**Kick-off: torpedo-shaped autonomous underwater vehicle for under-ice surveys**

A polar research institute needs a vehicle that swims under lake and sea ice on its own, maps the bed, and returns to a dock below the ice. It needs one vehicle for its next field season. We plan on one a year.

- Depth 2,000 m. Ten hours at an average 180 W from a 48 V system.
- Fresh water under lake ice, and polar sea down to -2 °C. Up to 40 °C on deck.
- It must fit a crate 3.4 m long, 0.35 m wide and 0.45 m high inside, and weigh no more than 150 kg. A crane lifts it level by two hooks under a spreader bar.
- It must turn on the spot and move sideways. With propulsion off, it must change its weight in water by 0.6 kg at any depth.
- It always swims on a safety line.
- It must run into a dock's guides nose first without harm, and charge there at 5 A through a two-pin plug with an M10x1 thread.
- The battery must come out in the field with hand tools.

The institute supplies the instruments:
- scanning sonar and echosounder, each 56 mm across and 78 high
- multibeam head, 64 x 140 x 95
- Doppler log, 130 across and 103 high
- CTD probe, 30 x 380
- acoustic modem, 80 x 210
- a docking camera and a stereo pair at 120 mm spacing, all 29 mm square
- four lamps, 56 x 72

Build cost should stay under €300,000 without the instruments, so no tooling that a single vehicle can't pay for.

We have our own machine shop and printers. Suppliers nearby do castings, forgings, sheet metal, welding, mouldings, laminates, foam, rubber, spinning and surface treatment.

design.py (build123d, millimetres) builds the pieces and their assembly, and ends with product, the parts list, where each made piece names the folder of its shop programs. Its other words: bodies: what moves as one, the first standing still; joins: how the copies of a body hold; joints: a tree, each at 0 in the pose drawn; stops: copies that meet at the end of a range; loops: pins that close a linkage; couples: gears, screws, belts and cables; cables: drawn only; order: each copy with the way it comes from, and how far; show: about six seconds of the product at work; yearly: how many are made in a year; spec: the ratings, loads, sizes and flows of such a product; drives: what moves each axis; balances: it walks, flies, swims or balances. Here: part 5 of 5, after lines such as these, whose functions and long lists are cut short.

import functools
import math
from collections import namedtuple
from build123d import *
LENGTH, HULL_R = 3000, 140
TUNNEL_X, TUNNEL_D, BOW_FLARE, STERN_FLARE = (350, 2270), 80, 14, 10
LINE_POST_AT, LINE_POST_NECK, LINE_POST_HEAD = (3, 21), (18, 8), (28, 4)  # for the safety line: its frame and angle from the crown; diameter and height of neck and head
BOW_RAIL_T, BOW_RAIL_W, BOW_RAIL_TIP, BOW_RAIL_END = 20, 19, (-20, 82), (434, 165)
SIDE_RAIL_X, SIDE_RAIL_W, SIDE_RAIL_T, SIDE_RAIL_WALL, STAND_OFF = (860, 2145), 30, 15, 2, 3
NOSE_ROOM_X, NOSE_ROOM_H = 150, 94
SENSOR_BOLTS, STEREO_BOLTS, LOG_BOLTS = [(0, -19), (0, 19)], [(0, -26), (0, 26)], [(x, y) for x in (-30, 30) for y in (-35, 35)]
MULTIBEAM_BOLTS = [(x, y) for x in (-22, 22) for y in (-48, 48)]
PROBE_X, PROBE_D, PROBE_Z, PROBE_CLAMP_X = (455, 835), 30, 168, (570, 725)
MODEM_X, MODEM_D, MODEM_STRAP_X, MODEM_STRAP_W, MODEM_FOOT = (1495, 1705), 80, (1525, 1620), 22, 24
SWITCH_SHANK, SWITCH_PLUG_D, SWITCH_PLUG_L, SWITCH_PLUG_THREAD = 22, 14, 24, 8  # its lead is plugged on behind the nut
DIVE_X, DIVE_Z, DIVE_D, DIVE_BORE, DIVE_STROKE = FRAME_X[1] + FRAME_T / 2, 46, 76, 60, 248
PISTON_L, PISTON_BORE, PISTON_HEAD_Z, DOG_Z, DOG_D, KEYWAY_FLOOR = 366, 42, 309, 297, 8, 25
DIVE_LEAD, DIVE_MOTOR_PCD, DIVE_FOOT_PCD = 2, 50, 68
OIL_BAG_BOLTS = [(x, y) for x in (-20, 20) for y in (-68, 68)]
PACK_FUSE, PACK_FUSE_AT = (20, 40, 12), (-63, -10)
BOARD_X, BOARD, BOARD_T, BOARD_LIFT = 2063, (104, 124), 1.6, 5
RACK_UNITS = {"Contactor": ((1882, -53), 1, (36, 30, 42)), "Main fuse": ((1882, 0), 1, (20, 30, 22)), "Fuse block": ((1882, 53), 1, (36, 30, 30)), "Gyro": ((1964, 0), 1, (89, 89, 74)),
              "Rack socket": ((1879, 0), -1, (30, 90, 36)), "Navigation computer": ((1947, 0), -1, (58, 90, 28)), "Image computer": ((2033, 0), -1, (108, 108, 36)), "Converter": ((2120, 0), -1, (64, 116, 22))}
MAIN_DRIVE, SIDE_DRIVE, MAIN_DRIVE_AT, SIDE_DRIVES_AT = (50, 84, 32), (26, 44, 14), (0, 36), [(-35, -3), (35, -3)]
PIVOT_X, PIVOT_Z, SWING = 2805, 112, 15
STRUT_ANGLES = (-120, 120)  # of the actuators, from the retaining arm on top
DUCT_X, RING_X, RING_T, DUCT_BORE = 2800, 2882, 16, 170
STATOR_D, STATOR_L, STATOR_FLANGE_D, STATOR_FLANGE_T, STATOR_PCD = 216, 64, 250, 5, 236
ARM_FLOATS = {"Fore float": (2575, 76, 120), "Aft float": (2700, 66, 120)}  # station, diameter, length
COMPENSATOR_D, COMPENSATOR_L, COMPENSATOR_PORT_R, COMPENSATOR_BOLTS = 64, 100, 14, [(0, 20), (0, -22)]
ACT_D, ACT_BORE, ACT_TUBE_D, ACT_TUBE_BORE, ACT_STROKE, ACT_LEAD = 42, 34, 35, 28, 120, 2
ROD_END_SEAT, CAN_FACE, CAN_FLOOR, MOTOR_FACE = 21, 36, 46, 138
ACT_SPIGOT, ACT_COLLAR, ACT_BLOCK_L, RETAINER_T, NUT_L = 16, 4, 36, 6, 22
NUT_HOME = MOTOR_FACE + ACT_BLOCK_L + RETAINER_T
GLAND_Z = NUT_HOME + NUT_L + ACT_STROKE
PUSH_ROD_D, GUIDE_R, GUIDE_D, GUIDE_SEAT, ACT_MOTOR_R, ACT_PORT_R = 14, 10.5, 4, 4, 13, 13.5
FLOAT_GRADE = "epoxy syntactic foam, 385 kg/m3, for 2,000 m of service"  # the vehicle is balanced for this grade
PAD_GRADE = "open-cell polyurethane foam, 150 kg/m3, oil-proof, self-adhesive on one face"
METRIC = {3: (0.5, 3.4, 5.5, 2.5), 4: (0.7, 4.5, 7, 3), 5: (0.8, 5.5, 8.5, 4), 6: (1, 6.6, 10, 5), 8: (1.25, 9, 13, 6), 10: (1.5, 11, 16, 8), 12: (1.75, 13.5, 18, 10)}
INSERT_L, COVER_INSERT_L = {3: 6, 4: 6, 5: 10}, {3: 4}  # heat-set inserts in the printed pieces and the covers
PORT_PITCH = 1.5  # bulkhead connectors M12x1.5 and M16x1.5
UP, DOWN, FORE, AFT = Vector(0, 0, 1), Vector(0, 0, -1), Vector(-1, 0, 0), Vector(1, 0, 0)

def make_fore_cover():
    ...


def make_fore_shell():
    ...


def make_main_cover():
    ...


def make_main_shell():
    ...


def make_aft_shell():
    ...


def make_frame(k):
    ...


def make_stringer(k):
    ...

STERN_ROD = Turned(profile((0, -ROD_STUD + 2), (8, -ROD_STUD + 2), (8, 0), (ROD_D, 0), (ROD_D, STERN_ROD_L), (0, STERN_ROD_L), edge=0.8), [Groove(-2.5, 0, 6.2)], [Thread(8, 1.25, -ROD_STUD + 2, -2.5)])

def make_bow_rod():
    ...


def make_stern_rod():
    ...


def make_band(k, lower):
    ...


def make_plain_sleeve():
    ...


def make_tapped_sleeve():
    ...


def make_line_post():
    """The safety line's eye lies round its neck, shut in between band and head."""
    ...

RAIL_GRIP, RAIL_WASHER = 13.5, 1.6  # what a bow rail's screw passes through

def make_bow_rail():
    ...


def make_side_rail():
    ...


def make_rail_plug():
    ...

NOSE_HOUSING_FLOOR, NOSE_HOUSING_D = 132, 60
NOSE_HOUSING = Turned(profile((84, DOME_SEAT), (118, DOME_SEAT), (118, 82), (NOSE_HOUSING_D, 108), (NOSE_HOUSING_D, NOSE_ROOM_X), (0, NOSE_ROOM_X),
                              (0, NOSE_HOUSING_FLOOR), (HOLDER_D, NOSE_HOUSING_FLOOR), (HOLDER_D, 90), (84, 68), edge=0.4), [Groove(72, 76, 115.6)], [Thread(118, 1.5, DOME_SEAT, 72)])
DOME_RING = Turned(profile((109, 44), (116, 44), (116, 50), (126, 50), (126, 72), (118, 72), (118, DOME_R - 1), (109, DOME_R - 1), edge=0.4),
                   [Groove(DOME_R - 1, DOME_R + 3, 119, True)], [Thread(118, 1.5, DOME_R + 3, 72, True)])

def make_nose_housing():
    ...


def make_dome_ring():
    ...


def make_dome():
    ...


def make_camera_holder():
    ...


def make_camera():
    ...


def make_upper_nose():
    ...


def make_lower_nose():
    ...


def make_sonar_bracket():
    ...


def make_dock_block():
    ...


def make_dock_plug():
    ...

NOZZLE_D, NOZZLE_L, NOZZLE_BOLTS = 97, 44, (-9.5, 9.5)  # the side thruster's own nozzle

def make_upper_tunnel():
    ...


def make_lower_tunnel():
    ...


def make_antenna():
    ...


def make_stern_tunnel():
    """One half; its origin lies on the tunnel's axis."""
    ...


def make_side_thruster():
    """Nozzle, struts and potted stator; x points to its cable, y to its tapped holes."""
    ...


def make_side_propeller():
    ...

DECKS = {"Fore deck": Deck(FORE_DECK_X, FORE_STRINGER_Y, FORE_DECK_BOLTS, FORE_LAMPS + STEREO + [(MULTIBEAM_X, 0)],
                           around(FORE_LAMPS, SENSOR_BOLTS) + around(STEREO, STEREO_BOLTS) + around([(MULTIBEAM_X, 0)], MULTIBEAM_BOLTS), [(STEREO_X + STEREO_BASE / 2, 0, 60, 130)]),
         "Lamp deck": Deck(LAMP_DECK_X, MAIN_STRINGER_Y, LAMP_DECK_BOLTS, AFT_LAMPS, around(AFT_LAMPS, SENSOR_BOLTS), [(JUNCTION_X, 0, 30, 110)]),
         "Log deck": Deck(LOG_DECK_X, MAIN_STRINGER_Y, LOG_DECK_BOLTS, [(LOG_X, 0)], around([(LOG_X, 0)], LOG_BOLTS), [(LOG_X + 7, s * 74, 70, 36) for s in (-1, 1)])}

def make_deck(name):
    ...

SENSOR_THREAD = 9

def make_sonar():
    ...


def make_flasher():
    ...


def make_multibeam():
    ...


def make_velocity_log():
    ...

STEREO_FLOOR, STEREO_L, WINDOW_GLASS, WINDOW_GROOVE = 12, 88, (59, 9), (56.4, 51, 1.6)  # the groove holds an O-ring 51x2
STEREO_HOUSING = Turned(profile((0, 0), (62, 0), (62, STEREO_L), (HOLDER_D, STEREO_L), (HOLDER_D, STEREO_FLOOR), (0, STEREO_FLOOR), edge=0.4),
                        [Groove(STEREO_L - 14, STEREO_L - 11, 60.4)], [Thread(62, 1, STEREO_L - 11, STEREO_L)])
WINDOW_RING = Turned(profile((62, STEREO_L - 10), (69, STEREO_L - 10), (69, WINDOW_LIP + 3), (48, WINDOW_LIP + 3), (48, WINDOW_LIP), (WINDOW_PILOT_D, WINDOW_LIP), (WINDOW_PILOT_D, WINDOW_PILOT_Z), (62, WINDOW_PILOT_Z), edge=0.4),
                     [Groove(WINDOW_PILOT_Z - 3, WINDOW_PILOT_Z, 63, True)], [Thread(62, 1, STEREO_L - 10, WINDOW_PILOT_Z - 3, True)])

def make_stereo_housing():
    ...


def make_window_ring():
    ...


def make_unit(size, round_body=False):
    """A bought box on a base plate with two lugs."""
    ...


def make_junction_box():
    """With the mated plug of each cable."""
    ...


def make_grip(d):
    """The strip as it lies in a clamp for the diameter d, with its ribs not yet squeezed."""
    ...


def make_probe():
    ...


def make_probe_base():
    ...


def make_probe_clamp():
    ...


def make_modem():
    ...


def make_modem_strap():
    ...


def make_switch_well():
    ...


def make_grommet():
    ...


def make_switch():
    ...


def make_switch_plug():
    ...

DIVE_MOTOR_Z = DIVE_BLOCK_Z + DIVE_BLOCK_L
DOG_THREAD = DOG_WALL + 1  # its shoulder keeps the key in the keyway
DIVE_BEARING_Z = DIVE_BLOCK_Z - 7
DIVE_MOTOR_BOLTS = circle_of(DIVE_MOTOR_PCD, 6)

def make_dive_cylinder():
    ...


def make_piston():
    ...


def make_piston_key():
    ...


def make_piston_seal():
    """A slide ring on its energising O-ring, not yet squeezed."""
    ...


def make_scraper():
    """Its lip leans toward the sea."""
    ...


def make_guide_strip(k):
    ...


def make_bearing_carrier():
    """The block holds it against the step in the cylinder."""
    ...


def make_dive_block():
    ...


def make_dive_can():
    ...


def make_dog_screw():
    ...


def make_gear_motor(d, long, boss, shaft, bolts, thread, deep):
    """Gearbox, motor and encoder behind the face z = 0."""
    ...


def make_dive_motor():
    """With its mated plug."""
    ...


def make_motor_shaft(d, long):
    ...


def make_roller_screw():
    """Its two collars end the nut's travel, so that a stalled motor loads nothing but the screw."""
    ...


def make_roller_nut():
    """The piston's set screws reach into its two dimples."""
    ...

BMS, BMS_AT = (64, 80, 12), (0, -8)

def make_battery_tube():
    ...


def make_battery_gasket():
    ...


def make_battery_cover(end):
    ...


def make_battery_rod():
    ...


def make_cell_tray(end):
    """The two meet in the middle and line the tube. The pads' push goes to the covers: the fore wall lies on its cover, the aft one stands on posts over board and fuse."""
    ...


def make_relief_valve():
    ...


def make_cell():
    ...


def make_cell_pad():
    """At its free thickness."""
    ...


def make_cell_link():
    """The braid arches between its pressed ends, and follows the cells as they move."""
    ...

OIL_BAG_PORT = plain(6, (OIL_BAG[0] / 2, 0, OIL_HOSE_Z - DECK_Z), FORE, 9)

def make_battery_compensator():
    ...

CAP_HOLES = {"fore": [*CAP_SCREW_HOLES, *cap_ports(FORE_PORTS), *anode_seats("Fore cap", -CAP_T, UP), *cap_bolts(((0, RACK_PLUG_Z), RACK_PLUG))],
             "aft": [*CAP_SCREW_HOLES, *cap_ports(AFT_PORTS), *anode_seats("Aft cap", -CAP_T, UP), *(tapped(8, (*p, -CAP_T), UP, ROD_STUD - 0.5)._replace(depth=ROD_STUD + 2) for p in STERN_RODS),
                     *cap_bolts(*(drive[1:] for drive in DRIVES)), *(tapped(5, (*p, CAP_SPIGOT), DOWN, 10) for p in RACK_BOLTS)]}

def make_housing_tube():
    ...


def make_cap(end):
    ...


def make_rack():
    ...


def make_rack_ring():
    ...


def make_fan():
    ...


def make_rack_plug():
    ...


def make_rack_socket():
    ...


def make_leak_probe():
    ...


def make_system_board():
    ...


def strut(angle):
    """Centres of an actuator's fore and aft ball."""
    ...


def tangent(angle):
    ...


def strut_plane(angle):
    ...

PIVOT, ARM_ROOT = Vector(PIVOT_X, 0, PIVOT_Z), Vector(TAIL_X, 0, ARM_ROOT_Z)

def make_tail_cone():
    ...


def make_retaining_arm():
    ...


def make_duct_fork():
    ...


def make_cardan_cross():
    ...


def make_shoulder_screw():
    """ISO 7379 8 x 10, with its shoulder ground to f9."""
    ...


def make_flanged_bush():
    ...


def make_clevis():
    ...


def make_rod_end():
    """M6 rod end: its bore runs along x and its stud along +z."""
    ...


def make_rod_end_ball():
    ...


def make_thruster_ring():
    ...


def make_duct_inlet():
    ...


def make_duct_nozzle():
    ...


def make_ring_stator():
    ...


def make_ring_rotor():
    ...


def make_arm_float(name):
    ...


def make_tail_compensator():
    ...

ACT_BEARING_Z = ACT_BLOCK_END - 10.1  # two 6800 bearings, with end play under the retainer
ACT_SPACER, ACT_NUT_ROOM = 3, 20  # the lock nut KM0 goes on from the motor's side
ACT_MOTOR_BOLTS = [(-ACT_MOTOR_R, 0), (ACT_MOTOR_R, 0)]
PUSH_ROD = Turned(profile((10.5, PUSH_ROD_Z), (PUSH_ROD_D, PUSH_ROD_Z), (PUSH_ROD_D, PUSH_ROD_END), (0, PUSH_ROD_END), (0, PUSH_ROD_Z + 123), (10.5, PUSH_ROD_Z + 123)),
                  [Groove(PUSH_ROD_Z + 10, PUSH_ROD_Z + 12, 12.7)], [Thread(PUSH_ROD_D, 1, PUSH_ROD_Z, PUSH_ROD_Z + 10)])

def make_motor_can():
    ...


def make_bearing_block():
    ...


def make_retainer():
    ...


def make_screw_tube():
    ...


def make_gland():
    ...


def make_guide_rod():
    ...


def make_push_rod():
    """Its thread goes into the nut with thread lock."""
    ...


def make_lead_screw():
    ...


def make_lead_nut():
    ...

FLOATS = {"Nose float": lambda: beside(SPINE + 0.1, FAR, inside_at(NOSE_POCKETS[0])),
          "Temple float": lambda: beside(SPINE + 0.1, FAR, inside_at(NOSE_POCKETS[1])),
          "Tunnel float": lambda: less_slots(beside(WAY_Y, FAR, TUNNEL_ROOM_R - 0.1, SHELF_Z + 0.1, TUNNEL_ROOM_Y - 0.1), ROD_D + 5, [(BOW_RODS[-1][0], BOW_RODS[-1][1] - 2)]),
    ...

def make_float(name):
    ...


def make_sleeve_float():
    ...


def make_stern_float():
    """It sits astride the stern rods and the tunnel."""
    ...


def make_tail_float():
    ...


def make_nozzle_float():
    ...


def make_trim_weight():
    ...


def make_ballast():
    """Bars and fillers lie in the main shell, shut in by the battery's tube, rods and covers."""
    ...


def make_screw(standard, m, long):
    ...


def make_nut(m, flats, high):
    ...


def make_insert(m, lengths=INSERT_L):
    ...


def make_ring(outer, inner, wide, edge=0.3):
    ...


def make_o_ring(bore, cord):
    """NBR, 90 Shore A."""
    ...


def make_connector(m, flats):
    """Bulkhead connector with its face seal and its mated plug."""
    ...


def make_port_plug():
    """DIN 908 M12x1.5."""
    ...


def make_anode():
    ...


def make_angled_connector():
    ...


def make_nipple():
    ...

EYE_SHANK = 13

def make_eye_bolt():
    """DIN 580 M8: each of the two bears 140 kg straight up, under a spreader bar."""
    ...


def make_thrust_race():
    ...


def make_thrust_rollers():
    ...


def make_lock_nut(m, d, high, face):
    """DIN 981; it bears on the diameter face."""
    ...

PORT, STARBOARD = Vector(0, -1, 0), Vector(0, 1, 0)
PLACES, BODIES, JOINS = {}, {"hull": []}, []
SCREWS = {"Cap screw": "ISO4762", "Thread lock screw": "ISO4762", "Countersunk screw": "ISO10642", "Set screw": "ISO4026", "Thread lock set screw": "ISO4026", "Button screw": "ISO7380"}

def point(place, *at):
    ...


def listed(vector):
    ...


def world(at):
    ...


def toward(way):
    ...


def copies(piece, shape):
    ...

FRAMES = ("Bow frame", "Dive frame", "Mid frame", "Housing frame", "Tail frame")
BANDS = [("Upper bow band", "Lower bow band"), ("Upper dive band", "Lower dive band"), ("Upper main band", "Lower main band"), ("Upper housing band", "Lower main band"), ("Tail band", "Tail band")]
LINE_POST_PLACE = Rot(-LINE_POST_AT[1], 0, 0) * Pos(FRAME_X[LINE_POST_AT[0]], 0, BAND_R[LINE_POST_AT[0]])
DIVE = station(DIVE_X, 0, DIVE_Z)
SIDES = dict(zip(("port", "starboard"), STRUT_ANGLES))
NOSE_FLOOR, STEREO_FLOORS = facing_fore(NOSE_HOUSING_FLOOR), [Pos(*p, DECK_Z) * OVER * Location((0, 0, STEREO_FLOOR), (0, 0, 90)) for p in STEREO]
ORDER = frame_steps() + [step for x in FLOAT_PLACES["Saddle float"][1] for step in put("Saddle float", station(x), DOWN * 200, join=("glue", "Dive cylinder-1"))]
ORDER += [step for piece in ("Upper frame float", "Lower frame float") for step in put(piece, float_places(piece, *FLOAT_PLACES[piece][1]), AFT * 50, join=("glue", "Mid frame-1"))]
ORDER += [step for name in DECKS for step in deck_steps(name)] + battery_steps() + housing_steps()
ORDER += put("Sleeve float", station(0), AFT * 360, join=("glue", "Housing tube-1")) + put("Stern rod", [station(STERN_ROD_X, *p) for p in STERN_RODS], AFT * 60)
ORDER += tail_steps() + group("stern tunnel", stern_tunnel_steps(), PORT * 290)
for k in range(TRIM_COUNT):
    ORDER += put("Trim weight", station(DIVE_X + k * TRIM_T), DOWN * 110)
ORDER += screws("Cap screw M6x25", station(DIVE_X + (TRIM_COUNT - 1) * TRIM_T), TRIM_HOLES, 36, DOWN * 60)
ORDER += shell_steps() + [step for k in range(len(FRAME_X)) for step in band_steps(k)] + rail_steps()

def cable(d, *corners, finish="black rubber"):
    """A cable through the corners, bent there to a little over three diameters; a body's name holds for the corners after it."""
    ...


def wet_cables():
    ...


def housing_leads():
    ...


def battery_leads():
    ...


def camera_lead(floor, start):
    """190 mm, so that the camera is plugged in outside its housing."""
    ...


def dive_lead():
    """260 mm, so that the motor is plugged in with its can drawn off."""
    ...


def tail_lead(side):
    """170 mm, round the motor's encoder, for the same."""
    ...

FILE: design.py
def dry_leads():
    leads = [camera_lead(NOSE_FLOOR, NOSE_HOUSING_FLOOR - NOSE_ROOM_X + 12), *(camera_lead(floor, 11 - STEREO_FLOOR) for floor in STEREO_FLOORS), dive_lead(), *map(tail_lead, SIDES)]
    return housing_leads() + battery_leads() + leads


TETHER = cable(2, *(point(LINE_POST_PLACE, *at) for at in ((-LINE_POST_NECK[0] / 2, 0, 4), (-30, 0, 4), (-70, 0, 110))), finish="yellow plastic")  # safety line on its post


if __name__ == "__main__":
    assembly = Compound(children=[
        *copies("Bow frame", make_frame(0)),  # Bow frame
        *copies("Bow rod", make_bow_rod()),  # Bow rod
        *copies("Nose housing", make_nose_housing()),  # Nose housing
        *copies("Camera holder", make_camera_holder()),  # Camera holder
        *copies("Insert M4x6", make_insert(4)),  # Insert M4x6
        *copies("Camera", make_camera()),  # Camera
        *copies("Bulkhead connector", make_connector(12, 19)),  # Bulkhead connector
        *copies("Dome", make_dome()),  # Dome
        *copies("Dome gasket", make_ring(116, 109, 1.2, 0)),  # Dome gasket
        *copies("Dome ring", make_dome_ring()),  # Dome ring
        *copies("Upper nose", make_upper_nose()),  # Upper nose
        *copies("Insert M3x6", make_insert(3)),  # Insert M3x6
        *copies("Insert M5x10", make_insert(5)),  # Insert M5x10
        *copies("Scanning sonar", make_sonar()),  # Scanning sonar
        *copies("Sonar bracket", make_sonar_bracket()),  # Sonar bracket
        *copies("Dock block", make_dock_block()),  # Dock block
        *copies("Dock plug", make_dock_plug()),  # Dock plug
        *copies("Lower nose", make_lower_nose()),  # Lower nose
        *copies("Echosounder", make_sonar()),  # Echosounder
        *copies("Nose float", make_float("Nose float")),  # Nose float
        *copies("Temple float", make_float("Temple float")),  # Temple float
        *copies("Lower tunnel", make_lower_tunnel()),  # Lower tunnel
        *copies("Side thruster", make_side_thruster()),  # Side thruster
        *copies("Side propeller", make_side_propeller()),  # Side propeller
        *copies("Upper tunnel", make_upper_tunnel()),  # Upper tunnel
        *copies("Antenna", make_antenna()),  # Antenna
        *copies("Tunnel float", make_float("Tunnel float")),  # Tunnel float
        *copies("Dive frame", make_frame(1)),  # Dive frame
        *copies("Piston", make_piston()),  # Piston
        *copies("Piston seal", make_piston_seal()),  # Piston seal
        *copies("Scraper ring", make_scraper()),  # Scraper ring
        *copies("Piston key", make_piston_key()),  # Piston key
        *copies("Fore guide strip", make_guide_strip(0)),  # Fore guide strip
        *copies("Aft guide strip", make_guide_strip(1)),  # Aft guide strip
        *copies("Bearing carrier", make_bearing_carrier()),  # Bearing carrier
        *copies("Dive block", make_dive_block()),  # Dive block
        *copies("Thrust bearing race", make_thrust_race()),  # Thrust bearing race
        *copies("Thrust bearing rollers", make_thrust_rollers()),  # Thrust bearing rollers
        *copies("Roller screw", make_roller_screw()),  # Roller screw
        *copies("Roller nut", make_roller_nut()),  # Roller nut
        *copies("Bearing 6804 outer ring", make_ring(32, 24.2, 7)),  # Bearing 6804 outer ring
        *copies("Bearing 6804 inner ring", make_ring(23.8, 20, 7, 0)),  # Bearing 6804 inner ring
        *copies("Lock nut KM4", make_lock_nut(20, 32, 6, 26)),  # Lock nut KM4
        *copies("Dive motor", make_dive_motor()),  # Dive motor
        *copies("Dive motor shaft", make_motor_shaft(14, 24)),  # Dive motor shaft
        *copies("Dive cylinder", make_dive_cylinder()),  # Dive cylinder
        *copies("Dog screw", make_dog_screw()),  # Dog screw
        *copies("Dive can", make_dive_can()),  # Dive can
        *copies("Angled connector", make_angled_connector()),  # Angled connector
        *copies("Fore stringer", make_stringer(1)),  # Fore stringer
        *copies("Anode", make_anode()),  # Anode
        *copies("Mid frame", make_frame(2)),  # Mid frame
        *copies("Main stringer", make_stringer(2)),  # Main stringer
        *copies("Housing frame", make_frame(3)),  # Housing frame
        *copies("Saddle float", make_float("Saddle float")),  # Saddle float
        *copies("Upper frame float", make_float("Upper frame float")),  # Upper frame float
        *copies("Lower frame float", make_float("Lower frame float")),  # Lower frame float
        *copies("Fore deck", make_deck("Fore deck")),  # Fore deck
        *copies("Flasher", make_flasher()),  # Flasher
        *copies("Multibeam sonar", make_multibeam()),  # Multibeam sonar
        *copies("Stereo housing", make_stereo_housing()),  # Stereo housing
        *copies("Window", make_ring(WINDOW_GLASS[0], 0, WINDOW_GLASS[1])),  # Window
        *copies("Window gasket", make_ring(59, 49, 1.2, 0)),  # Window gasket
        *copies("Window ring", make_window_ring()),  # Window ring
        *copies("Lamp deck", make_deck("Lamp deck")),  # Lamp deck
        *copies("Junction box", make_junction_box()),  # Junction box
        *copies("Log deck", make_deck("Log deck")),  # Log deck
        *copies("Velocity log", make_velocity_log()),  # Velocity log
        *copies("Cell", make_cell()),  # Cell
        *copies("Cell link", make_cell_link()),  # Cell link
        *copies("Cell pad", make_cell_pad()),  # Cell pad
        *copies("Fore cell tray", make_cell_tray("fore")),  # Fore cell tray
        *copies("Aft cell tray", make_cell_tray("aft")),  # Aft cell tray
        *copies("Battery tube", make_battery_tube()),  # Battery tube
        *copies("Fore battery cover", make_battery_cover("fore")),  # Fore battery cover
        *copies("Battery gasket", make_battery_gasket()),  # Battery gasket
        *copies("Battery compensator", make_battery_compensator()),  # Battery compensator
        *copies("Aft battery cover", make_battery_cover("aft")),  # Aft battery cover
        *copies("Power connector", make_connector(16, 22)),  # Power connector
        *copies("Trunk connector", make_connector(16, 22)),  # Trunk connector
        *copies("Port plug", make_port_plug()),  # Port plug
        *copies("Battery management", make_unit(BMS)),  # Battery management
        *copies("Pack fuse", make_unit(PACK_FUSE)),  # Pack fuse
        *copies("Battery rod", make_battery_rod()),  # Battery rod
        *copies("Relief valve", make_relief_valve()),  # Relief valve
        *copies("Fore cap", make_cap("fore")),  # Fore cap
        *copies("Leak probe", make_leak_probe()),  # Leak probe
        *copies("Rack", make_rack()),  # Rack
        *copies("Contactor", make_unit(RACK_UNITS["Contactor"][2])),  # Contactor
        *copies("Main fuse", make_unit(RACK_UNITS["Main fuse"][2])),  # Main fuse
        *copies("Fuse block", make_unit(RACK_UNITS["Fuse block"][2])),  # Fuse block
        *copies("Rack socket", make_rack_socket()),  # Rack socket
        *copies("Rack plug", make_rack_plug()),  # Rack plug
        *copies("Gyro", make_unit(RACK_UNITS["Gyro"][2], True)),  # Gyro
        *copies("Converter", make_unit(RACK_UNITS["Converter"][2])),  # Converter
        *copies("Navigation computer", make_unit(RACK_UNITS["Navigation computer"][2])),  # Navigation computer
        *copies("Image computer", make_unit(RACK_UNITS["Image computer"][2])),  # Image computer
        *copies("Board spacer", make_ring(6, 3.2, BOARD_LIFT, 0)),  # Board spacer
        *copies("System board", make_system_board()),  # System board
        *copies("Rack ring", make_rack_ring()),  # Rack ring
        *copies("Fan", make_fan()),  # Fan
        *copies("Aft cap", make_cap("aft")),  # Aft cap
        *copies("Main drive", make_unit(MAIN_DRIVE)),  # Main drive
        *copies("Side drive", make_unit(SIDE_DRIVE)),  # Side drive
        *copies("Housing tube", make_housing_tube()),  # Housing tube
        *copies("Sleeve float", make_sleeve_float()),  # Sleeve float
        *copies("Stern rod", make_stern_rod()),  # Stern rod
        *copies("Retaining arm", make_retaining_arm()),  # Retaining arm
        *copies("Flanged bush", make_flanged_bush()),  # Flanged bush
        *copies("Cardan cross", make_cardan_cross()),  # Cardan cross
        *copies("Shoulder screw", make_shoulder_screw()),  # Shoulder screw
        *copies("Duct fork", make_duct_fork()),  # Duct fork
        *copies("Tail frame", make_frame(4)),  # Tail frame
        *copies("Tail compensator", make_tail_compensator()),  # Tail compensator
        *copies("Tail float", make_tail_float()),  # Tail float
        *copies("Tail cone", make_tail_cone()),  # Tail cone
        *copies("Lead screw", make_lead_screw()),  # Lead screw
        *copies("Bearing 6800 outer ring", make_ring(19, 13.3, 5)),  # Bearing 6800 outer ring
        *copies("Bearing 6800 inner ring", make_ring(12.9, 10, 5, 0)),  # Bearing 6800 inner ring
        *copies("Shaft spacer", make_ring(13, 10.1, ACT_SPACER, 0)),  # Shaft spacer
        *copies("Lock nut KM0", make_lock_nut(10, 18, 4, 13.5)),  # Lock nut KM0
        *copies("Bearing block", make_bearing_block()),  # Bearing block
        *copies("Retainer", make_retainer()),  # Retainer
        *copies("Tail motor", make_gear_motor(32, 84, ACT_NUT_ROOM, 6, ACT_MOTOR_BOLTS, 3, 9.5)),  # Tail motor
        *copies("Tail motor shaft", make_motor_shaft(6, 16)),  # Tail motor shaft
        *copies("Guide rod", make_guide_rod()),  # Guide rod
        *copies("Lead nut", make_lead_nut()),  # Lead nut
        *copies("Push rod", make_push_rod()),  # Push rod
        *copies("Screw tube", make_screw_tube()),  # Screw tube
        *copies("Gland", make_gland()),  # Gland
        *copies("Bleed screw M3x4", make_screw("ISO4762", 3, 4)),  # Bleed screw M3x4
        *copies("Motor can", make_motor_can()),  # Motor can
        *copies("Nipple", make_nipple()),  # Nipple
        *copies("Rod end", make_rod_end()),  # Rod end
        *copies("Rod end ball", make_rod_end_ball()),  # Rod end ball
        *copies("Thin nut M6", make_nut(6, 10, 3)),  # Thin nut M6
        *copies("Clevis", make_clevis()),  # Clevis
        *copies("Duct inlet", make_duct_inlet()),  # Duct inlet
        *copies("Inlet float", make_float("Inlet float")),  # Inlet float
        *copies("Thruster ring", make_thruster_ring()),  # Thruster ring
        *copies("Ring thruster stator", make_ring_stator()),  # Ring thruster stator
        *copies("Ring thruster rotor", make_ring_rotor()),  # Ring thruster rotor
        *copies("Duct nozzle", make_duct_nozzle()),  # Duct nozzle
        *copies("Nozzle float", make_nozzle_float()),  # Nozzle float
        *copies("Fore float", make_arm_float("Fore float")),  # Fore float
        *copies("Aft float", make_arm_float("Aft float")),  # Aft float
        *copies("Stern tunnel half", make_stern_tunnel()),  # Stern tunnel half
        *copies("Stern float", make_stern_float()),  # Stern float
        *copies("Switch well", make_switch_well()),  # Switch well
        *copies("Magnetic switch", make_switch()),  # Magnetic switch
        *copies("Switch plug", make_switch_plug()),  # Switch plug
        *copies("Thin nut M10x1", make_nut(10, 16, 5)),  # Thin nut M10x1
        *copies("Fore shell", make_fore_shell()),  # Fore shell
        *copies("Chin float", make_float("Chin float")),  # Chin float
        *copies("Sonar float", make_float("Sonar float")),  # Sonar float
        *copies("Stereo float", make_float("Stereo float")),  # Stereo float
        *copies("Trim weight", make_trim_weight()),  # Trim weight
        *copies("Main shell", make_main_shell()),  # Main shell
        *copies("Lamp float", make_float("Lamp float")),  # Lamp float
        *copies("Cradle float", make_float("Cradle float")),  # Cradle float
        *copies("Keel float", make_float("Keel float")),  # Keel float
        *copies("Log float", make_float("Log float")),  # Log float
        *copies("Arch float", make_float("Arch float")),  # Arch float
        *copies("Ballast bar", make_ballast()),  # Ballast bar
        *copies("Keel filler", make_ballast()),  # Keel filler
        *copies("Aft shell", make_aft_shell()),  # Aft shell
        *copies("Fore cover", make_fore_cover()),  # Fore cover
        *copies("Insert M3x4", make_insert(3, COVER_INSERT_L)),  # Insert M3x4
        *copies("Probe base", make_probe_base()),  # Probe base
        *copies("CTD probe", make_probe()),  # CTD probe
        *copies("Probe clamp", make_probe_clamp()),  # Probe clamp
        *copies("Probe grip", make_grip(PROBE_D)),  # Probe grip
        *copies("Grommet", make_grommet()),  # Grommet
        *copies("Bay float", make_float("Bay float")),  # Bay float
        *copies("Bow float", make_float("Bow float")),  # Bow float
        *copies("Main cover", make_main_cover()),  # Main cover
        *copies("Acoustic modem", make_modem()),  # Acoustic modem
        *copies("Modem strap", make_modem_strap()),  # Modem strap
        *copies("Modem grip", make_grip(MODEM_D)),  # Modem grip
        *copies("Box float", make_float("Box float")),  # Box float
        *copies("Way float", make_float("Way float")),  # Way float
        *copies("Cell float", make_float("Cell float")),  # Cell float
        *copies("Top float", make_float("Top float")),  # Top float
        *copies("Crown float", make_float("Crown float")),  # Crown float
        *copies("Cap float", make_float("Cap float")),  # Cap float
        *copies("Upper bow band", make_band(0, False)),  # Upper bow band
        *copies("Plain sleeve", make_plain_sleeve()),  # Plain sleeve
        *copies("Tapped sleeve", make_tapped_sleeve()),  # Tapped sleeve
        *copies("Lower bow band", make_band(0, True)),  # Lower bow band
        *copies("Upper dive band", make_band(1, False)),  # Upper dive band
        *copies("Lower dive band", make_band(1, True)),  # Lower dive band
        *copies("Upper main band", make_band(2, False)),  # Upper main band
        *copies("Upper housing band", make_band(3, False)),  # Upper housing band
        *copies("Lower main band", make_band(2, True)),  # Lower main band
        *copies("Tail band", make_band(4, False)),  # Tail band
        *copies("Eye bolt", make_eye_bolt()),  # Eye bolt
        *copies("Line post", make_line_post()),  # Line post
        *copies("Bow rail", make_bow_rail()),  # Bow rail
        *copies("Washer M6", make_ring(12, 6.4, RAIL_WASHER, 0)),  # Washer M6
        *copies("Stand-off", make_ring(17, 6.4, STAND_OFF, 0)),  # Stand-off
        *copies("Side rail", make_side_rail()),  # Side rail
        *copies("Rail plug", make_rail_plug()),  # Rail plug
        *copies("Button screw M6x25", make_screw("ISO7380", 6, 25)),  # Button screw M6x25
        *copies("Cap screw M3x6", make_screw("ISO4762", 3, 6)),  # Cap screw M3x6

        *copies("Cap screw M3x8", make_screw("ISO4762", 3, 8)),  # Cap screw M3x8
        *copies("Cap screw M3x10", make_screw("ISO4762", 3, 10)),  # Cap screw M3x10
        *copies("Cap screw M3x12", make_screw("ISO4762", 3, 12)),  # Cap screw M3x12
        *copies("Cap screw M3x16", make_screw("ISO4762", 3, 16)),  # Cap screw M3x16
        *copies("Cap screw M3x25", make_screw("ISO4762", 3, 25)),  # Cap screw M3x25
        *copies("Cap screw M3x30", make_screw("ISO4762", 3, 30)),  # Cap screw M3x30
        *copies("Cap screw M3x40", make_screw("ISO4762", 3, 40)),  # Cap screw M3x40
        *copies("Cap screw M4x12", make_screw("ISO4762", 4, 12)),  # Cap screw M4x12
        *copies("Cap screw M4x16", make_screw("ISO4762", 4, 16)),  # Cap screw M4x16
        *copies("Cap screw M4x25", make_screw("ISO4762", 4, 25)),  # Cap screw M4x25
        *copies("Cap screw M5x16", make_screw("ISO4762", 5, 16)),  # Cap screw M5x16
        *copies("Cap screw M5x25", make_screw("ISO4762", 5, 25)),  # Cap screw M5x25
        *copies("Cap screw M5x30", make_screw("ISO4762", 5, 30)),  # Cap screw M5x30
        *copies("Cap screw M6x16", make_screw("ISO4762", 6, 16)),  # Cap screw M6x16
        *copies("Cap screw M6x25", make_screw("ISO4762", 6, 25)),  # Cap screw M6x25
        *copies("Countersunk screw M3x6", make_screw("ISO10642", 3, 6)),  # Countersunk screw M3x6
        *copies("Countersunk screw M3x8", make_screw("ISO10642", 3, 8)),  # Countersunk screw M3x8
        *copies("Countersunk screw M3x10", make_screw("ISO10642", 3, 10)),  # Countersunk screw M3x10
        *copies("Countersunk screw M3x30", make_screw("ISO10642", 3, 30)),  # Countersunk screw M3x30
        *copies("Countersunk screw M4x12", make_screw("ISO10642", 4, 12)),  # Countersunk screw M4x12
        *copies("Countersunk screw M5x12", make_screw("ISO10642", 5, 12)),  # Countersunk screw M5x12
        *copies("O-ring 14x2", make_o_ring(14, 2)),  # O-ring 14x2
        *copies("O-ring 25.5x1.5", make_o_ring(25.5, 1.5)),  # O-ring 25.5x1.5
        *copies("O-ring 31.5x1.5", make_o_ring(31.5, 1.5)),  # O-ring 31.5x1.5
        *copies("O-ring 51x2", make_o_ring(51, 2)),  # O-ring 51x2
        *copies("O-ring 61x2.5", make_o_ring(61, 2.5)),  # O-ring 61x2.5
        *copies("O-ring 102x3", make_o_ring(102, 3)),  # O-ring 102x3
        *copies("O-ring 179x3", make_o_ring(179, 3)),  # O-ring 179x3
        *copies("Set screw M4x8", make_screw("ISO4026", 4, 8)),  # Set screw M4x8
        *copies("Thread lock screw M3x45", make_screw("ISO4762", 3, 45)),  # Thread lock screw M3x45
        *copies("Thread lock screw M4x16", make_screw("ISO4762", 4, 16)),  # Thread lock screw M4x16
        *copies("Thread lock screw M4x20", make_screw("ISO4762", 4, 20)),  # Thread lock screw M4x20
        *copies("Thread lock screw M4x60", make_screw("ISO4762", 4, 60)),  # Thread lock screw M4x60
        *copies("Thread lock screw M5x12", make_screw("ISO4762", 5, 12)),  # Thread lock screw M5x12
        *copies("Thread lock screw M5x16", make_screw("ISO4762", 5, 16)),  # Thread lock screw M5x16
        *copies("Thread lock screw M5x25", make_screw("ISO4762", 5, 25)),  # Thread lock screw M5x25
        *copies("Thread lock screw M6x20", make_screw("ISO4762", 6, 20)),  # Thread lock screw M6x20
        *copies("Thread lock screw M6x25", make_screw("ISO4762", 6, 25)),  # Thread lock screw M6x25
        *copies("Thread lock screw M8x25", make_screw("ISO4762", 8, 25)),  # Thread lock screw M8x25
        *copies("Thread lock set screw M5x6", make_screw("ISO4026", 5, 6)),  # Thread lock set screw M5x6
    ])


# ======================================================================== the product
YELLOW, BLACK, ANODISED, STEEL = "#e0bc14 paint", "black plastic", "aluminium", "stainless steel"
ALU, SHEET_ALU, STAINLESS = "aluminium 6061-T6", "aluminium 5052-H32", "stainless steel 316"
HIDDEN_FLOATS = (*FLOATS, "Sleeve float", "Stern float", "Tail float", "Nozzle float")
MADE = [(("Upper nose", "Lower nose", "Upper tunnel", "Lower tunnel", "Stern tunnel half", "Tail cone", "Duct inlet", "Duct nozzle"), "PA12", YELLOW),
        (("Fore cover", "Fore shell", "Main cover", "Main shell", "Aft shell"), "ASA", YELLOW),
        (("Sonar bracket", "Probe clamp", "Modem strap", "Camera holder"), "PA12", "black paint"), (("Probe base", "Switch well", "Rack ring", "Fore cell tray", "Aft cell tray"), "PA12", "white plastic"),
        ((*FRAMES, "Bow rod", "Stern rod", "Fore stringer", "Main stringer", "Side rail", "Dock block", "Dive cylinder", "Piston", "Bearing carrier", "Dive block", "Dive can", "Battery tube", "Battery rod",
          "Fore battery cover", "Aft battery cover", "Duct fork", "Clevis", "Motor can", "Bearing block", "Retainer", "Screw tube", "Gland"), ALU, ANODISED),
        (("Housing tube", "Fore cap", "Aft cap"), "aluminium 7075-T6", ANODISED), (("Nose housing", "Dome ring", "Stereo housing", "Window ring", "Thruster ring", "Retaining arm"), ALU, "black anodised"),
        ((*DECKS, "Rack"), SHEET_ALU, ANODISED), ((*dict.fromkeys(name for pair in BANDS for name in pair), "Plain sleeve", "Tapped sleeve", "Line post", "Ballast bar", "Trim weight", "Guide rod", "Push rod"), STAINLESS, STEEL),
        (("Bow rail", "Keel filler"), "HDPE", BLACK), (("Battery gasket",), "rubber NBR", "black rubber"), (("Cell pad",), "foam", "dark grey plastic"),
        (("Cardan cross", "Piston key"), "phosphor bronze", "bronze"), (HIDDEN_FLOATS, "foam", "white plastic"), (tuple(ARM_FLOATS), "foam", "#e0bc14 plastic"), (("System board",), "FR4", "green plastic")]
GRADES = {**dict.fromkeys((*HIDDEN_FLOATS, *ARM_FLOATS), FLOAT_GRADE), "Cell pad": PAD_GRADE}


def thread(d, pitch, start, end, male=False):
    return {"male": male, "d": d, "pitch": pitch, "from": listed(Vector(start)), "to": listed(Vector(end))}


def axial(d, pitch, start, end, male=False):
    return thread(d, pitch, (0, 0, start), (0, 0, end), male)


def threads_under(m, bolts, deep):
    return [thread(m, METRIC[m][0], (*p, 0), (*p, -deep)) for p in bolts]


def tapped_threads(holes):
    return [thread(h.thread, h.pitch, h.at, h.at + h.along * h.reach) for h in holes if h.thread]


def cut_threads(shape):
    return [axial(t.d, t.pitch, t.start, t.end, not t.inside) for t in shape.threads]


def bought(name, material, finish, grams=0, threads=()):
    return {"bought": name, "material": material, "finish": finish, **({"grams": grams} if grams else {}), **({"threads": list(threads)} if threads else {})}


SIDE_THRUSTER = "flooded brushless thruster 16 V 390 W, 76 mm propeller, 51 N"
RING_THRUSTER = "hubless rim-driven brushless thruster 48 V 1000 W, 170 mm bore"
DIVE_MOTOR = "planetary gear motor 24 V 90 W, 1:400, 45 N m, with brake 0.4 N m and absolute encoder"
TAIL_MOTOR = "pressure-tolerant brushless planetary gear motor for running in oil, 24 V 40 W, 1:14, 0.4 N m, with driver and magnetic absolute encoder"
ROLLER_SCREW = "roller screw 27x2 with nut, 88 kN dynamic and 114 kN static, ends machined, with stop collars"
THRUST_BEARING = "cylindrical roller thrust bearing 89306, 30x60x18, 190 kN static"
SONAR_THREADS = threads_under(4, SENSOR_BOLTS, SENSOR_THREAD)
PORT_THREAD, WIDE_THREAD = ([axial(d, PORT_PITCH, 0, -12, True)] for d in (12, 16))
BOUGHT = {
    "Dome": bought("optical glass pressure dome window 108 x 12", "glass", "clear"),
    "Window": bought("sapphire pressure window 59 x 9", "glass", "clear", 98),
    "Dome gasket": bought("flat seal NBR 109x116x1.2", "rubber NBR", "black rubber"),
    "Window gasket": bought("flat seal NBR 49x59x1.2", "rubber NBR", "black rubber"),
    "Camera": bought("GigE camera 29 x 29 x 30 with C-mount lens, powered over its angled RJ45 lead, 3 W", "aluminium", "black paint", 140),
    "Scanning sonar": bought("subsea scanning imaging sonar 24 V 4 W", "acetal (POM)", BLACK, 320, SONAR_THREADS),
    "Echosounder": bought("subsea echosounder 24 V 2 W", "acetal (POM)", BLACK, 320, SONAR_THREADS),
    "Multibeam sonar": bought("subsea multibeam echosounder 24 V 20 W", "aluminium", BLACK, 1600, threads_under(4, MULTIBEAM_BOLTS, SENSOR_THREAD)),
    "Velocity log": bought("subsea Doppler velocity log 24 V 5 W", "aluminium", BLACK, 2400, threads_under(4, LOG_BOLTS, SENSOR_THREAD)),
    "Flasher": bought("subsea LED flasher 24 V 10 W", "aluminium", "black anodised", 350, SONAR_THREADS),
    "CTD probe": bought("subsea CTD probe with depth sensor, titanium, 12 V 1 W", "titanium grade 2", STEEL, 800),
    "Acoustic modem": bought("subsea acoustic modem with USBL beacon 24 V 8 W", "acetal (POM)", BLACK, 1500),
    "Antenna": bought("potted subsea antenna with GNSS receiver and WLAN radio, powered over Ethernet, 2 W", "resin", "#2f8f8a plastic", 80),
    "Dock plug": bought("wet-mate docking plug, two pins, M10x1", "rubber CR", "black rubber", 45, [axial(10, 1, 0, 12, True)]),
    "Magnetic switch": bought("potted subsea magnetic main switch M10x1 with two-pin socket, 60 V 1 A", STAINLESS, STEEL, 30, [axial(10, 1, 0, -SWITCH_SHANK, True)]),
    "Switch plug": bought("subsea two-pin cable plug with locking sleeve M10x1", STAINLESS, "black rubber", 10, [axial(10, 1, 0, SWITCH_PLUG_THREAD + 1)]),
    "Junction box": bought("potted subsea junction box with 14 sockets and mated plugs, a resetting fuse for each, powering gigabit Ethernet switch and 12 V supply, 24 V 3 W", "resin", BLACK, 380),
    "Bulkhead connector": bought("subsea 8-pin bulkhead connector M12x1.5 with face seal and mated plug", STAINLESS, "black rubber", 45, PORT_THREAD),
    "Power connector": bought("subsea 4-pin power bulkhead connector M16x1.5, 50 A a pin, with face seal and mated plug", STAINLESS, "black rubber", 75, WIDE_THREAD),
    "Trunk connector": bought("subsea 13-pin power and gigabit Ethernet bulkhead connector M16x1.5, four screened pairs and four pins of 6 A, with face seal and mated plug", STAINLESS, "black rubber", 75, WIDE_THREAD),
    "Port plug": bought("sealing plug DIN 908 M12x1.5 with O-ring, A4", STAINLESS, STEEL, threads=PORT_THREAD),
    "Anode": bought("zinc button anode 24 x 10 with stud M6", "zinc", "zinc", threads=[axial(6, 1, 0, -9, True)]),
    "Leak probe": bought("self-adhesive sponge leak probe", "PA6", BLACK, 2),
    "Angled connector": bought("subsea 8-pin right-angle bulkhead connector M12x1.5 with face seal and mated plug", STAINLESS, "black rubber", 40, [axial(12, PORT_PITCH, 0, -11, True)]),
    "Grommet": bought("split rubber grommet 18 x 5 for a 4 mm wall", "rubber CR", "black rubber"),
    "Nipple": bought("hose and cable nipple M6 with face seal", STAINLESS, STEEL, 4, [axial(6, 1, 0, -8, True)]),
    "Side thruster": bought(SIDE_THRUSTER, "PC", BLACK, 300, [thread(3, 0.5, (0, NOZZLE_D / 2, z), (0, NOZZLE_D / 2 - 6.5, z)) for z in NOZZLE_BOLTS]),
    "Side propeller": bought(SIDE_THRUSTER, "PC", BLACK, 130),
    "Ring thruster stator": bought(RING_THRUSTER, "aluminium", BLACK, 2800),
    "Ring thruster rotor": bought(RING_THRUSTER, "PA6-GF30", BLACK, 900),
    "Dive motor": bought(DIVE_MOTOR, "steel", "blackened steel", 1950, threads_under(4, DIVE_MOTOR_BOLTS, 12)),
    "Dive motor shaft": bought(DIVE_MOTOR, "steel", "steel", 45),
    "Tail motor": bought(TAIL_MOTOR, "steel", "blackened steel", 330, threads_under(3, ACT_MOTOR_BOLTS, 9.5)),
    "Tail motor shaft": bought(TAIL_MOTOR, "steel", "steel", 7),
    "Roller screw": bought(ROLLER_SCREW, "steel", "steel", threads=[axial(20, 1, DIVE_BEARING_Z + 6, DIVE_MOTOR_Z - 3, True)]),
    "Roller nut": bought(ROLLER_SCREW, "steel", "steel"),
    "Lead screw": bought("lead screw Tr8x2 with guided bronze nut, ends machined", "steel", "steel", threads=[axial(10, 0.75, MOTOR_FACE + 4, ACT_BEARING_Z + 1, True)]),
    "Lead nut": bought("lead screw Tr8x2 with guided bronze nut, ends machined", "phosphor bronze", "bronze", threads=[axial(PUSH_ROD_D, 1, 12, NUT_L)]),
    "Thrust bearing race": bought(THRUST_BEARING, "steel", "steel"),
    "Thrust bearing rollers": bought(THRUST_BEARING, "steel", "steel"),
    **{f"Bearing {size} {which} ring": {"bought": f"BEARING {size}"} for size in (6800, 6804) for which in ("outer", "inner")},
    "Lock nut KM4": bought("self-locking bearing nut DIN 981 KM4, M20x1", "steel", "blackened steel", threads=[axial(20, 1, 0, 6)]),
    "Lock nut KM0": bought("self-locking bearing nut DIN 981 KM0, M10x0.75", "steel", "blackened steel", threads=[axial(10, 0.75, 0, 4)]),
    "Shaft spacer": bought("spacer sleeve 10x13x3", "steel", "steel"),
    "Bleed screw M3x4": bought("sealing screw M3x4 with O-ring under its head, A4", STAINLESS, STEEL, threads=[axial(3, 0.5, 0, -4, True)]),
    "Piston seal": bought("piston seal ISO 7425-1 60x52.5x3.2, polyurethane slide ring on an NBR O-ring, 400 bar", "TPU", "black rubber"),
    "Scraper ring": bought("piston scraper ring 60x54x3.2, polyurethane", "TPU", "black rubber"),
    **{f"{unit} grip": bought("self-adhesive ribbed clamp rubber 20 x 2, NBR, cut to length", "rubber NBR", "black rubber") for unit in ("Probe", "Modem")},
    "Rail plug": bought("end plug for box tube 30 x 15 x 2", "LDPE", "light grey plastic"),
    **{f"{end} guide strip": bought("piston guide band PTFE 9.7x1.5", "PTFE", "brown plastic") | {"flexible": True} for end in ("Fore", "Aft")},
    "Dog screw": bought("sealing screw M10x1 with dog point 8 and O-ring, A4", STAINLESS, STEEL, threads=[axial(10, 1, 0, -DOG_THREAD, True)]),
    "Shoulder screw": bought("shoulder screw 8 x 10, M6, ISO 7379, A4, with thread lock patch", STAINLESS, STEEL, threads=[axial(6, 1, -2.6, -11, True)]),
    "Flanged bush": bought("flanged plain bush 8 x 10 x 7.5, flange 15, plastic", "filled pa6 with solid lubricant", "dark grey plastic", 0.45),
    "Rod end": bought("high-misalignment rod end M6 male, tilt 24 degrees, stainless", STAINLESS, STEEL, threads=[axial(6, 1, 12, 36, True)]),
    "Rod end ball": bought("high-misalignment rod end M6 male, tilt 24 degrees, stainless", STAINLESS, STEEL),
    "Tail compensator": bought("spring-loaded oil compensator 0.15 L, 0.7 bar", "acetal (POM)", BLACK, 380, [thread(4, 0.7, (*p, 0), (*p, 11)) for p in COMPENSATOR_BOLTS]),
    "Battery compensator": bought("spring-loaded bladder oil compensator 0.6 L, 0.15 bar, filled", "acetal (POM)", BLACK, 820,
                                  [*threads_under(4, OIL_BAG_BOLTS, SENSOR_THREAD), thread(6, 1, OIL_BAG_PORT.at, OIL_BAG_PORT.at + FORE * OIL_BAG_PORT.depth)]),
    "Cell": bought("pressure-tolerant lithium polymer cell 3.7 V 40 Ah", "aluminium", "aluminium", 940),
    "Cell link": bought("flexible tinned copper braid link 25 mm2, 54 x 20, with pressed ends", "copper", "tin", 13),
    "Pack fuse": bought("potted pressure-tolerant fuse 100 A 80 V, breaking 10 kA", "resin", BLACK, 30),
    "Relief valve": bought("subsea pressure relief valve M12x1.5, 0.3 bar, with face seal; the oil is filled through its port", STAINLESS, STEEL, 30, PORT_THREAD),
    "Battery management": bought("potted 13S battery management 48 V 80 A with protection, balancer, thermistors and serial line", "resin", BLACK, 130),
    "Contactor": bought("main contactor 80 A, coil 48 V with built-in suppressor diode", "PA6", BLACK, 190),
    "Main fuse": bought("fuse 80 A 58 V in holder", "PA6", BLACK, 25),
    "Fuse block": bought("fuse block 58 V for eight blade fuses, with charge diode 10 A", "PA6", BLACK, 45),
    "Rack plug": bought("floating blind-mate rack connector, plug: 5 contacts of 100 A, 40 of 8 A, screened gigabit insert", "PA6", BLACK, 110),
    "Rack socket": bought("floating blind-mate rack connector, socket: 5 contacts of 100 A, 40 of 8 A, screened gigabit insert", "PA6", BLACK, 110),
    "Fan": bought("fan 40x20, 12 V 2 W", "PA6", BLACK, 27),
    "Gyro": bought("fibre-optic gyro inertial unit 24 V 5 W", "aluminium", "aluminium", 700),
    "Converter": bought("DC-DC converter 48 V to 24 V 15 A, 16 V 70 A and 12 V 8 A", "aluminium", "aluminium", 450),
    "Navigation computer": bought("navigation computer 12 V 8 W", "aluminium", "aluminium", 150),
    "Image computer": bought("image computer 12 V 28 W", "aluminium", "black paint", 550),
    "Main drive": bought("brushless motor controller 48 V 40 A", "aluminium", "aluminium", 400),
    "Side drive": bought("brushless motor controller 16 V 40 A", "aluminium", "aluminium", 60),
    "Board spacer": bought("spacer sleeve 3.2x6x5", "aluminium", "aluminium"),
    "Stand-off": bought("thick washer DIN 7349 M6, A4", STAINLESS, STEEL),
    "Eye bolt": bought("eye bolt DIN 580 M8, A4", STAINLESS, STEEL, threads=[axial(8, 1.25, 0, -EYE_SHANK, True)]),
    "Washer M6": {"bought": "ISO7089 M6", "material": STAINLESS},
    "Thin nut M6": {"bought": "ISO4035 M6", "material": STAINLESS},
    "Thin nut M10x1": {"bought": "ISO4035 M10x1", "material": STAINLESS},
    **{f"Insert M{m}x{long}": {"bought": f"INSERT M{m}x{long}"} for m, long in [*INSERT_L.items(), *COVER_INSERT_L.items()]},
    **{name: {"bought": "ORING " + name.split()[-1], "material": "rubber NBR"} for name in PLACES if name.startswith("O-ring")},
    **{name: {"bought": f"{standard} {name.split()[-1]}", "material": STAINLESS, "finish": STEEL} for name in PLACES for kind, standard in SCREWS.items() if name.startswith(kind)},
}
PIECES = {name: {"folder": name.lower().replace(" ", "_"), "material": material, "finish": finish} for names, material, finish in MADE for name in names} | BOUGHT
for piece, planned in {"Nose housing": cut_threads(NOSE_HOUSING), "Dome ring": cut_threads(DOME_RING), "Stereo housing": cut_threads(STEREO_HOUSING), "Window ring": cut_threads(WINDOW_RING),
                       "Stern rod": cut_threads(STERN_ROD), "Aft cap": tapped_threads(CAP_HOLES["aft"]), "Push rod": cut_threads(PUSH_ROD)}.items():
    PIECES[piece]["threads"] = planned
for piece, grade in GRADES.items():
    PIECES[piece]["grade"] = grade


def joint(name, kind, on, moves_body, at, axis, span=None):
    return {"name": name, "type": kind, "on": on, "moves": moves_body, "at": world(at), "axis": toward(axis), **({"range": [-span, span]} if span else {})}


# Each axis of the tail swings through its whole range alone; together they reach a cone of that angle, not the corners of both ranges
JOINTS = [joint("tilt", "hinge", "hull", "cross", PIVOT, STARBOARD, SWING), joint("pan", "hinge", "cross", "duct", PIVOT, UP, SWING),
          joint("main thruster", "hinge", "duct", "main rotor", (RING_X + STATOR_L / 2, 0, 0), AFT),
          joint("bow thruster", "hinge", "hull", "bow propeller", (TUNNEL_X[0], 0, 0), STARBOARD), joint("stern thruster", "hinge", "hull", "stern propeller", (TUNNEL_X[1], 0, 0), PORT),
          joint("dive", "slide", "hull", "piston", point(DIVE, 0, 0, DOG_Z), AFT, DIVE_STROKE / 2), joint("dive screw", "hinge", "hull", "dive screw", point(DIVE, 0, 0, DIVE_BEARING_Z), AFT)]
COUPLES = [{"follows": "dive screw", "drive": "dive", "ratio": -360 / DIVE_LEAD, "between": ["Roller screw-1", "Roller nut-1"], "unit": True}]
STOPS = [{"joint": "dive", "at": s * DIVE_STROKE / 2, "between": ["Roller nut-1", "Roller screw-1"]} for s in (-1, 1)]
LOOPS = []
for n, (side, angle) in enumerate(SIDES.items(), 1):
    (fore_ball, aft_ball), line = strut(angle), strut_plane(angle)
    JOINTS += [joint(f"{side} swing", "ball", "hull", f"{side} actuator", fore_ball, tangent(angle), 8),
               joint(f"{side} stroke", "slide", f"{side} actuator", f"{side} rod", line.from_local_coords((0, 0, GLAND_Z)), line.z_dir, ACT_STROKE / 2),
               joint(f"{side} screw", "hinge", f"{side} actuator", f"{side} screw", line.from_local_coords((0, 0, ACT_BEARING_Z)), line.z_dir)]
    LOOPS.append({"between": [f"{side} rod", "duct"], "type": "ball", "at": world(aft_ball), "axis": toward(tangent(angle))})
    COUPLES.append({"follows": f"{side} screw", "drive": f"{side} stroke", "ratio": -360 / ACT_LEAD, "between": [f"Lead screw-{n}", f"Lead nut-{n}"], "unit": True})
    STOPS += [{"joint": f"{side} stroke", "at": s * ACT_STROKE / 2, "between": [f"Lead nut-{n}", f"{end}-{n}"]} for s, end in ((-1, "Retainer"), (1, "Gland"))]

product = {
    "name": "Autonomous underwater vehicle (AUV) for under-ice exploration",
    "yearly": 1,
    "pieces": PIECES,
    "bodies": BODIES,
    "joins": JOINS,
    "joints": JOINTS,
    "loops": LOOPS,
    "couples": COUPLES,
    "stops": STOPS,
    "drives": [{"joint": "main thruster", "by": ["Ring thruster stator-1", "Ring thruster rotor-1"], "rated": 6, "peak": 9, "speed": 9000},
               {"joint": "bow thruster", "by": ["Side thruster-1", "Side propeller-1"], "rated": 0.5, "peak": 0.7, "speed": 21000},
               {"joint": "stern thruster", "by": ["Side thruster-2", "Side propeller-2"], "rated": 0.5, "peak": 0.7, "speed": 21000},
               {"joint": "dive", "by": ["Dive motor-1", "Dive motor shaft-1"], "rated": 75000, "peak": 85000, "speed": 0.4, "brake": True},  # at 35 and 40 N m; the sea pushes with 57 kN
               {"joint": "tilt", "by": ["Tail motor-1", "Tail motor shaft-1"], "rated": 75, "peak": 110, "speed": 6, "with": "pan"},
               {"joint": "pan", "by": ["Tail motor-2", "Tail motor shaft-2"], "rated": 45, "peak": 66, "speed": 10, "with": "tilt"}],
    # The dry leads of the 48 V and 16 V rails, the fan's and the thrusters' phases are single cores, red for plus; every other cable carries all the cores of its job
    # The magnetic switch (1 A fuse) holds the contactor in; opened, it cuts all drives.
    # 48 V 80 A, from 13 cells through the pack fuse (100 A, in the box), management board, battery cable, rack connector, main fuse and contactor: main drive (31 A at most) and converter (34 A).
    # The management board has a tap on every link and two thermistors, and reports to the navigation computer.
    # The trunk's 13 pins: four pairs of gigabit Ethernet and their screen, two for 24 V, two for the charge line.
    # The dock charges with 5 A through the trunk, and the diode and a 7.5 A fuse in the fuse block, so that no wet charge lead is live from the battery.
    # 24 V 15 A, converter, with a fuse for each branch: system board 10 A, gyro 1 A, log 1 A, modem 2 A, and 5 A through the trunk to the junction box with sonars, flashers, probe, cameras and antenna.
    # 16 V 70 A, converter: the two side drives (34 A each at most). 12 V 8 A, converter: both computers and the fan.
    # Main thruster: main drive, aft cap, cable along the retaining arm. Bow and stern thruster: one side drive each, fore and aft cap. Their pulses come from the system board.
    # Dive motor, its brake and its encoder: bridge (4 A), brake switch and encoder input of the system board, through the dive cell's cable.
    # Port and starboard tail motor: a 3 A fuse, speed, direction and encoder lines each on the system board, through the actuators' cables. Their screws lock themselves.
    # Log, modem, gyro and system board talk to the navigation computer; the junction box's Ethernet, with the antenna's fixes and radio, goes to the image computer. The leak probe goes to the system board.
    # The antenna lies flush and is under water afloat: fixes and radio are for the deck and the crane. In the water the modem is link and beacon, and gyro and log navigate.
    "cables": [*wet_cables(), *dry_leads(), TETHER],
    "order": ORDER,
    "balances": True,  # it swims
    "show": [{"move": {"main thruster": 720, "pan": SWING}, "seconds": 1.5}, {"move": {"main thruster": 1440, "pan": -SWING}, "seconds": 1.5},
             {"move": {"main thruster": 2160, "pan": 0, "tilt": -SWING}, "seconds": 1.5}, {"move": {"tilt": 0, "bow thruster": 1080, "stern thruster": 1080, "dive": DIVE_STROKE / 2}, "seconds": 2}],
    # It has no drop weight or reserve cell: without power the brake holds the piston where it is, and the vehicle is hauled in by its safety line.
    "spec": {"size": [LENGTH - BOW_RAIL_TIP[0] + BOW_RAIL_W / 2, None, None], "grams": 130000, "depth_m": 2000, "volts": 48, "watts": 180, "run_hours": 10,
             "flows": [{"of": "oil", "bar": 0.7, "in": world(line.from_local_coords((0, -ACT_PORT_R, CAN_FLOOR + 4))), "out": world(line.from_local_coords((9, 0, NUT_HOME + 30))), "bore": 1}
                       for line in map(strut_plane, STRUT_ANGLES)]},
}
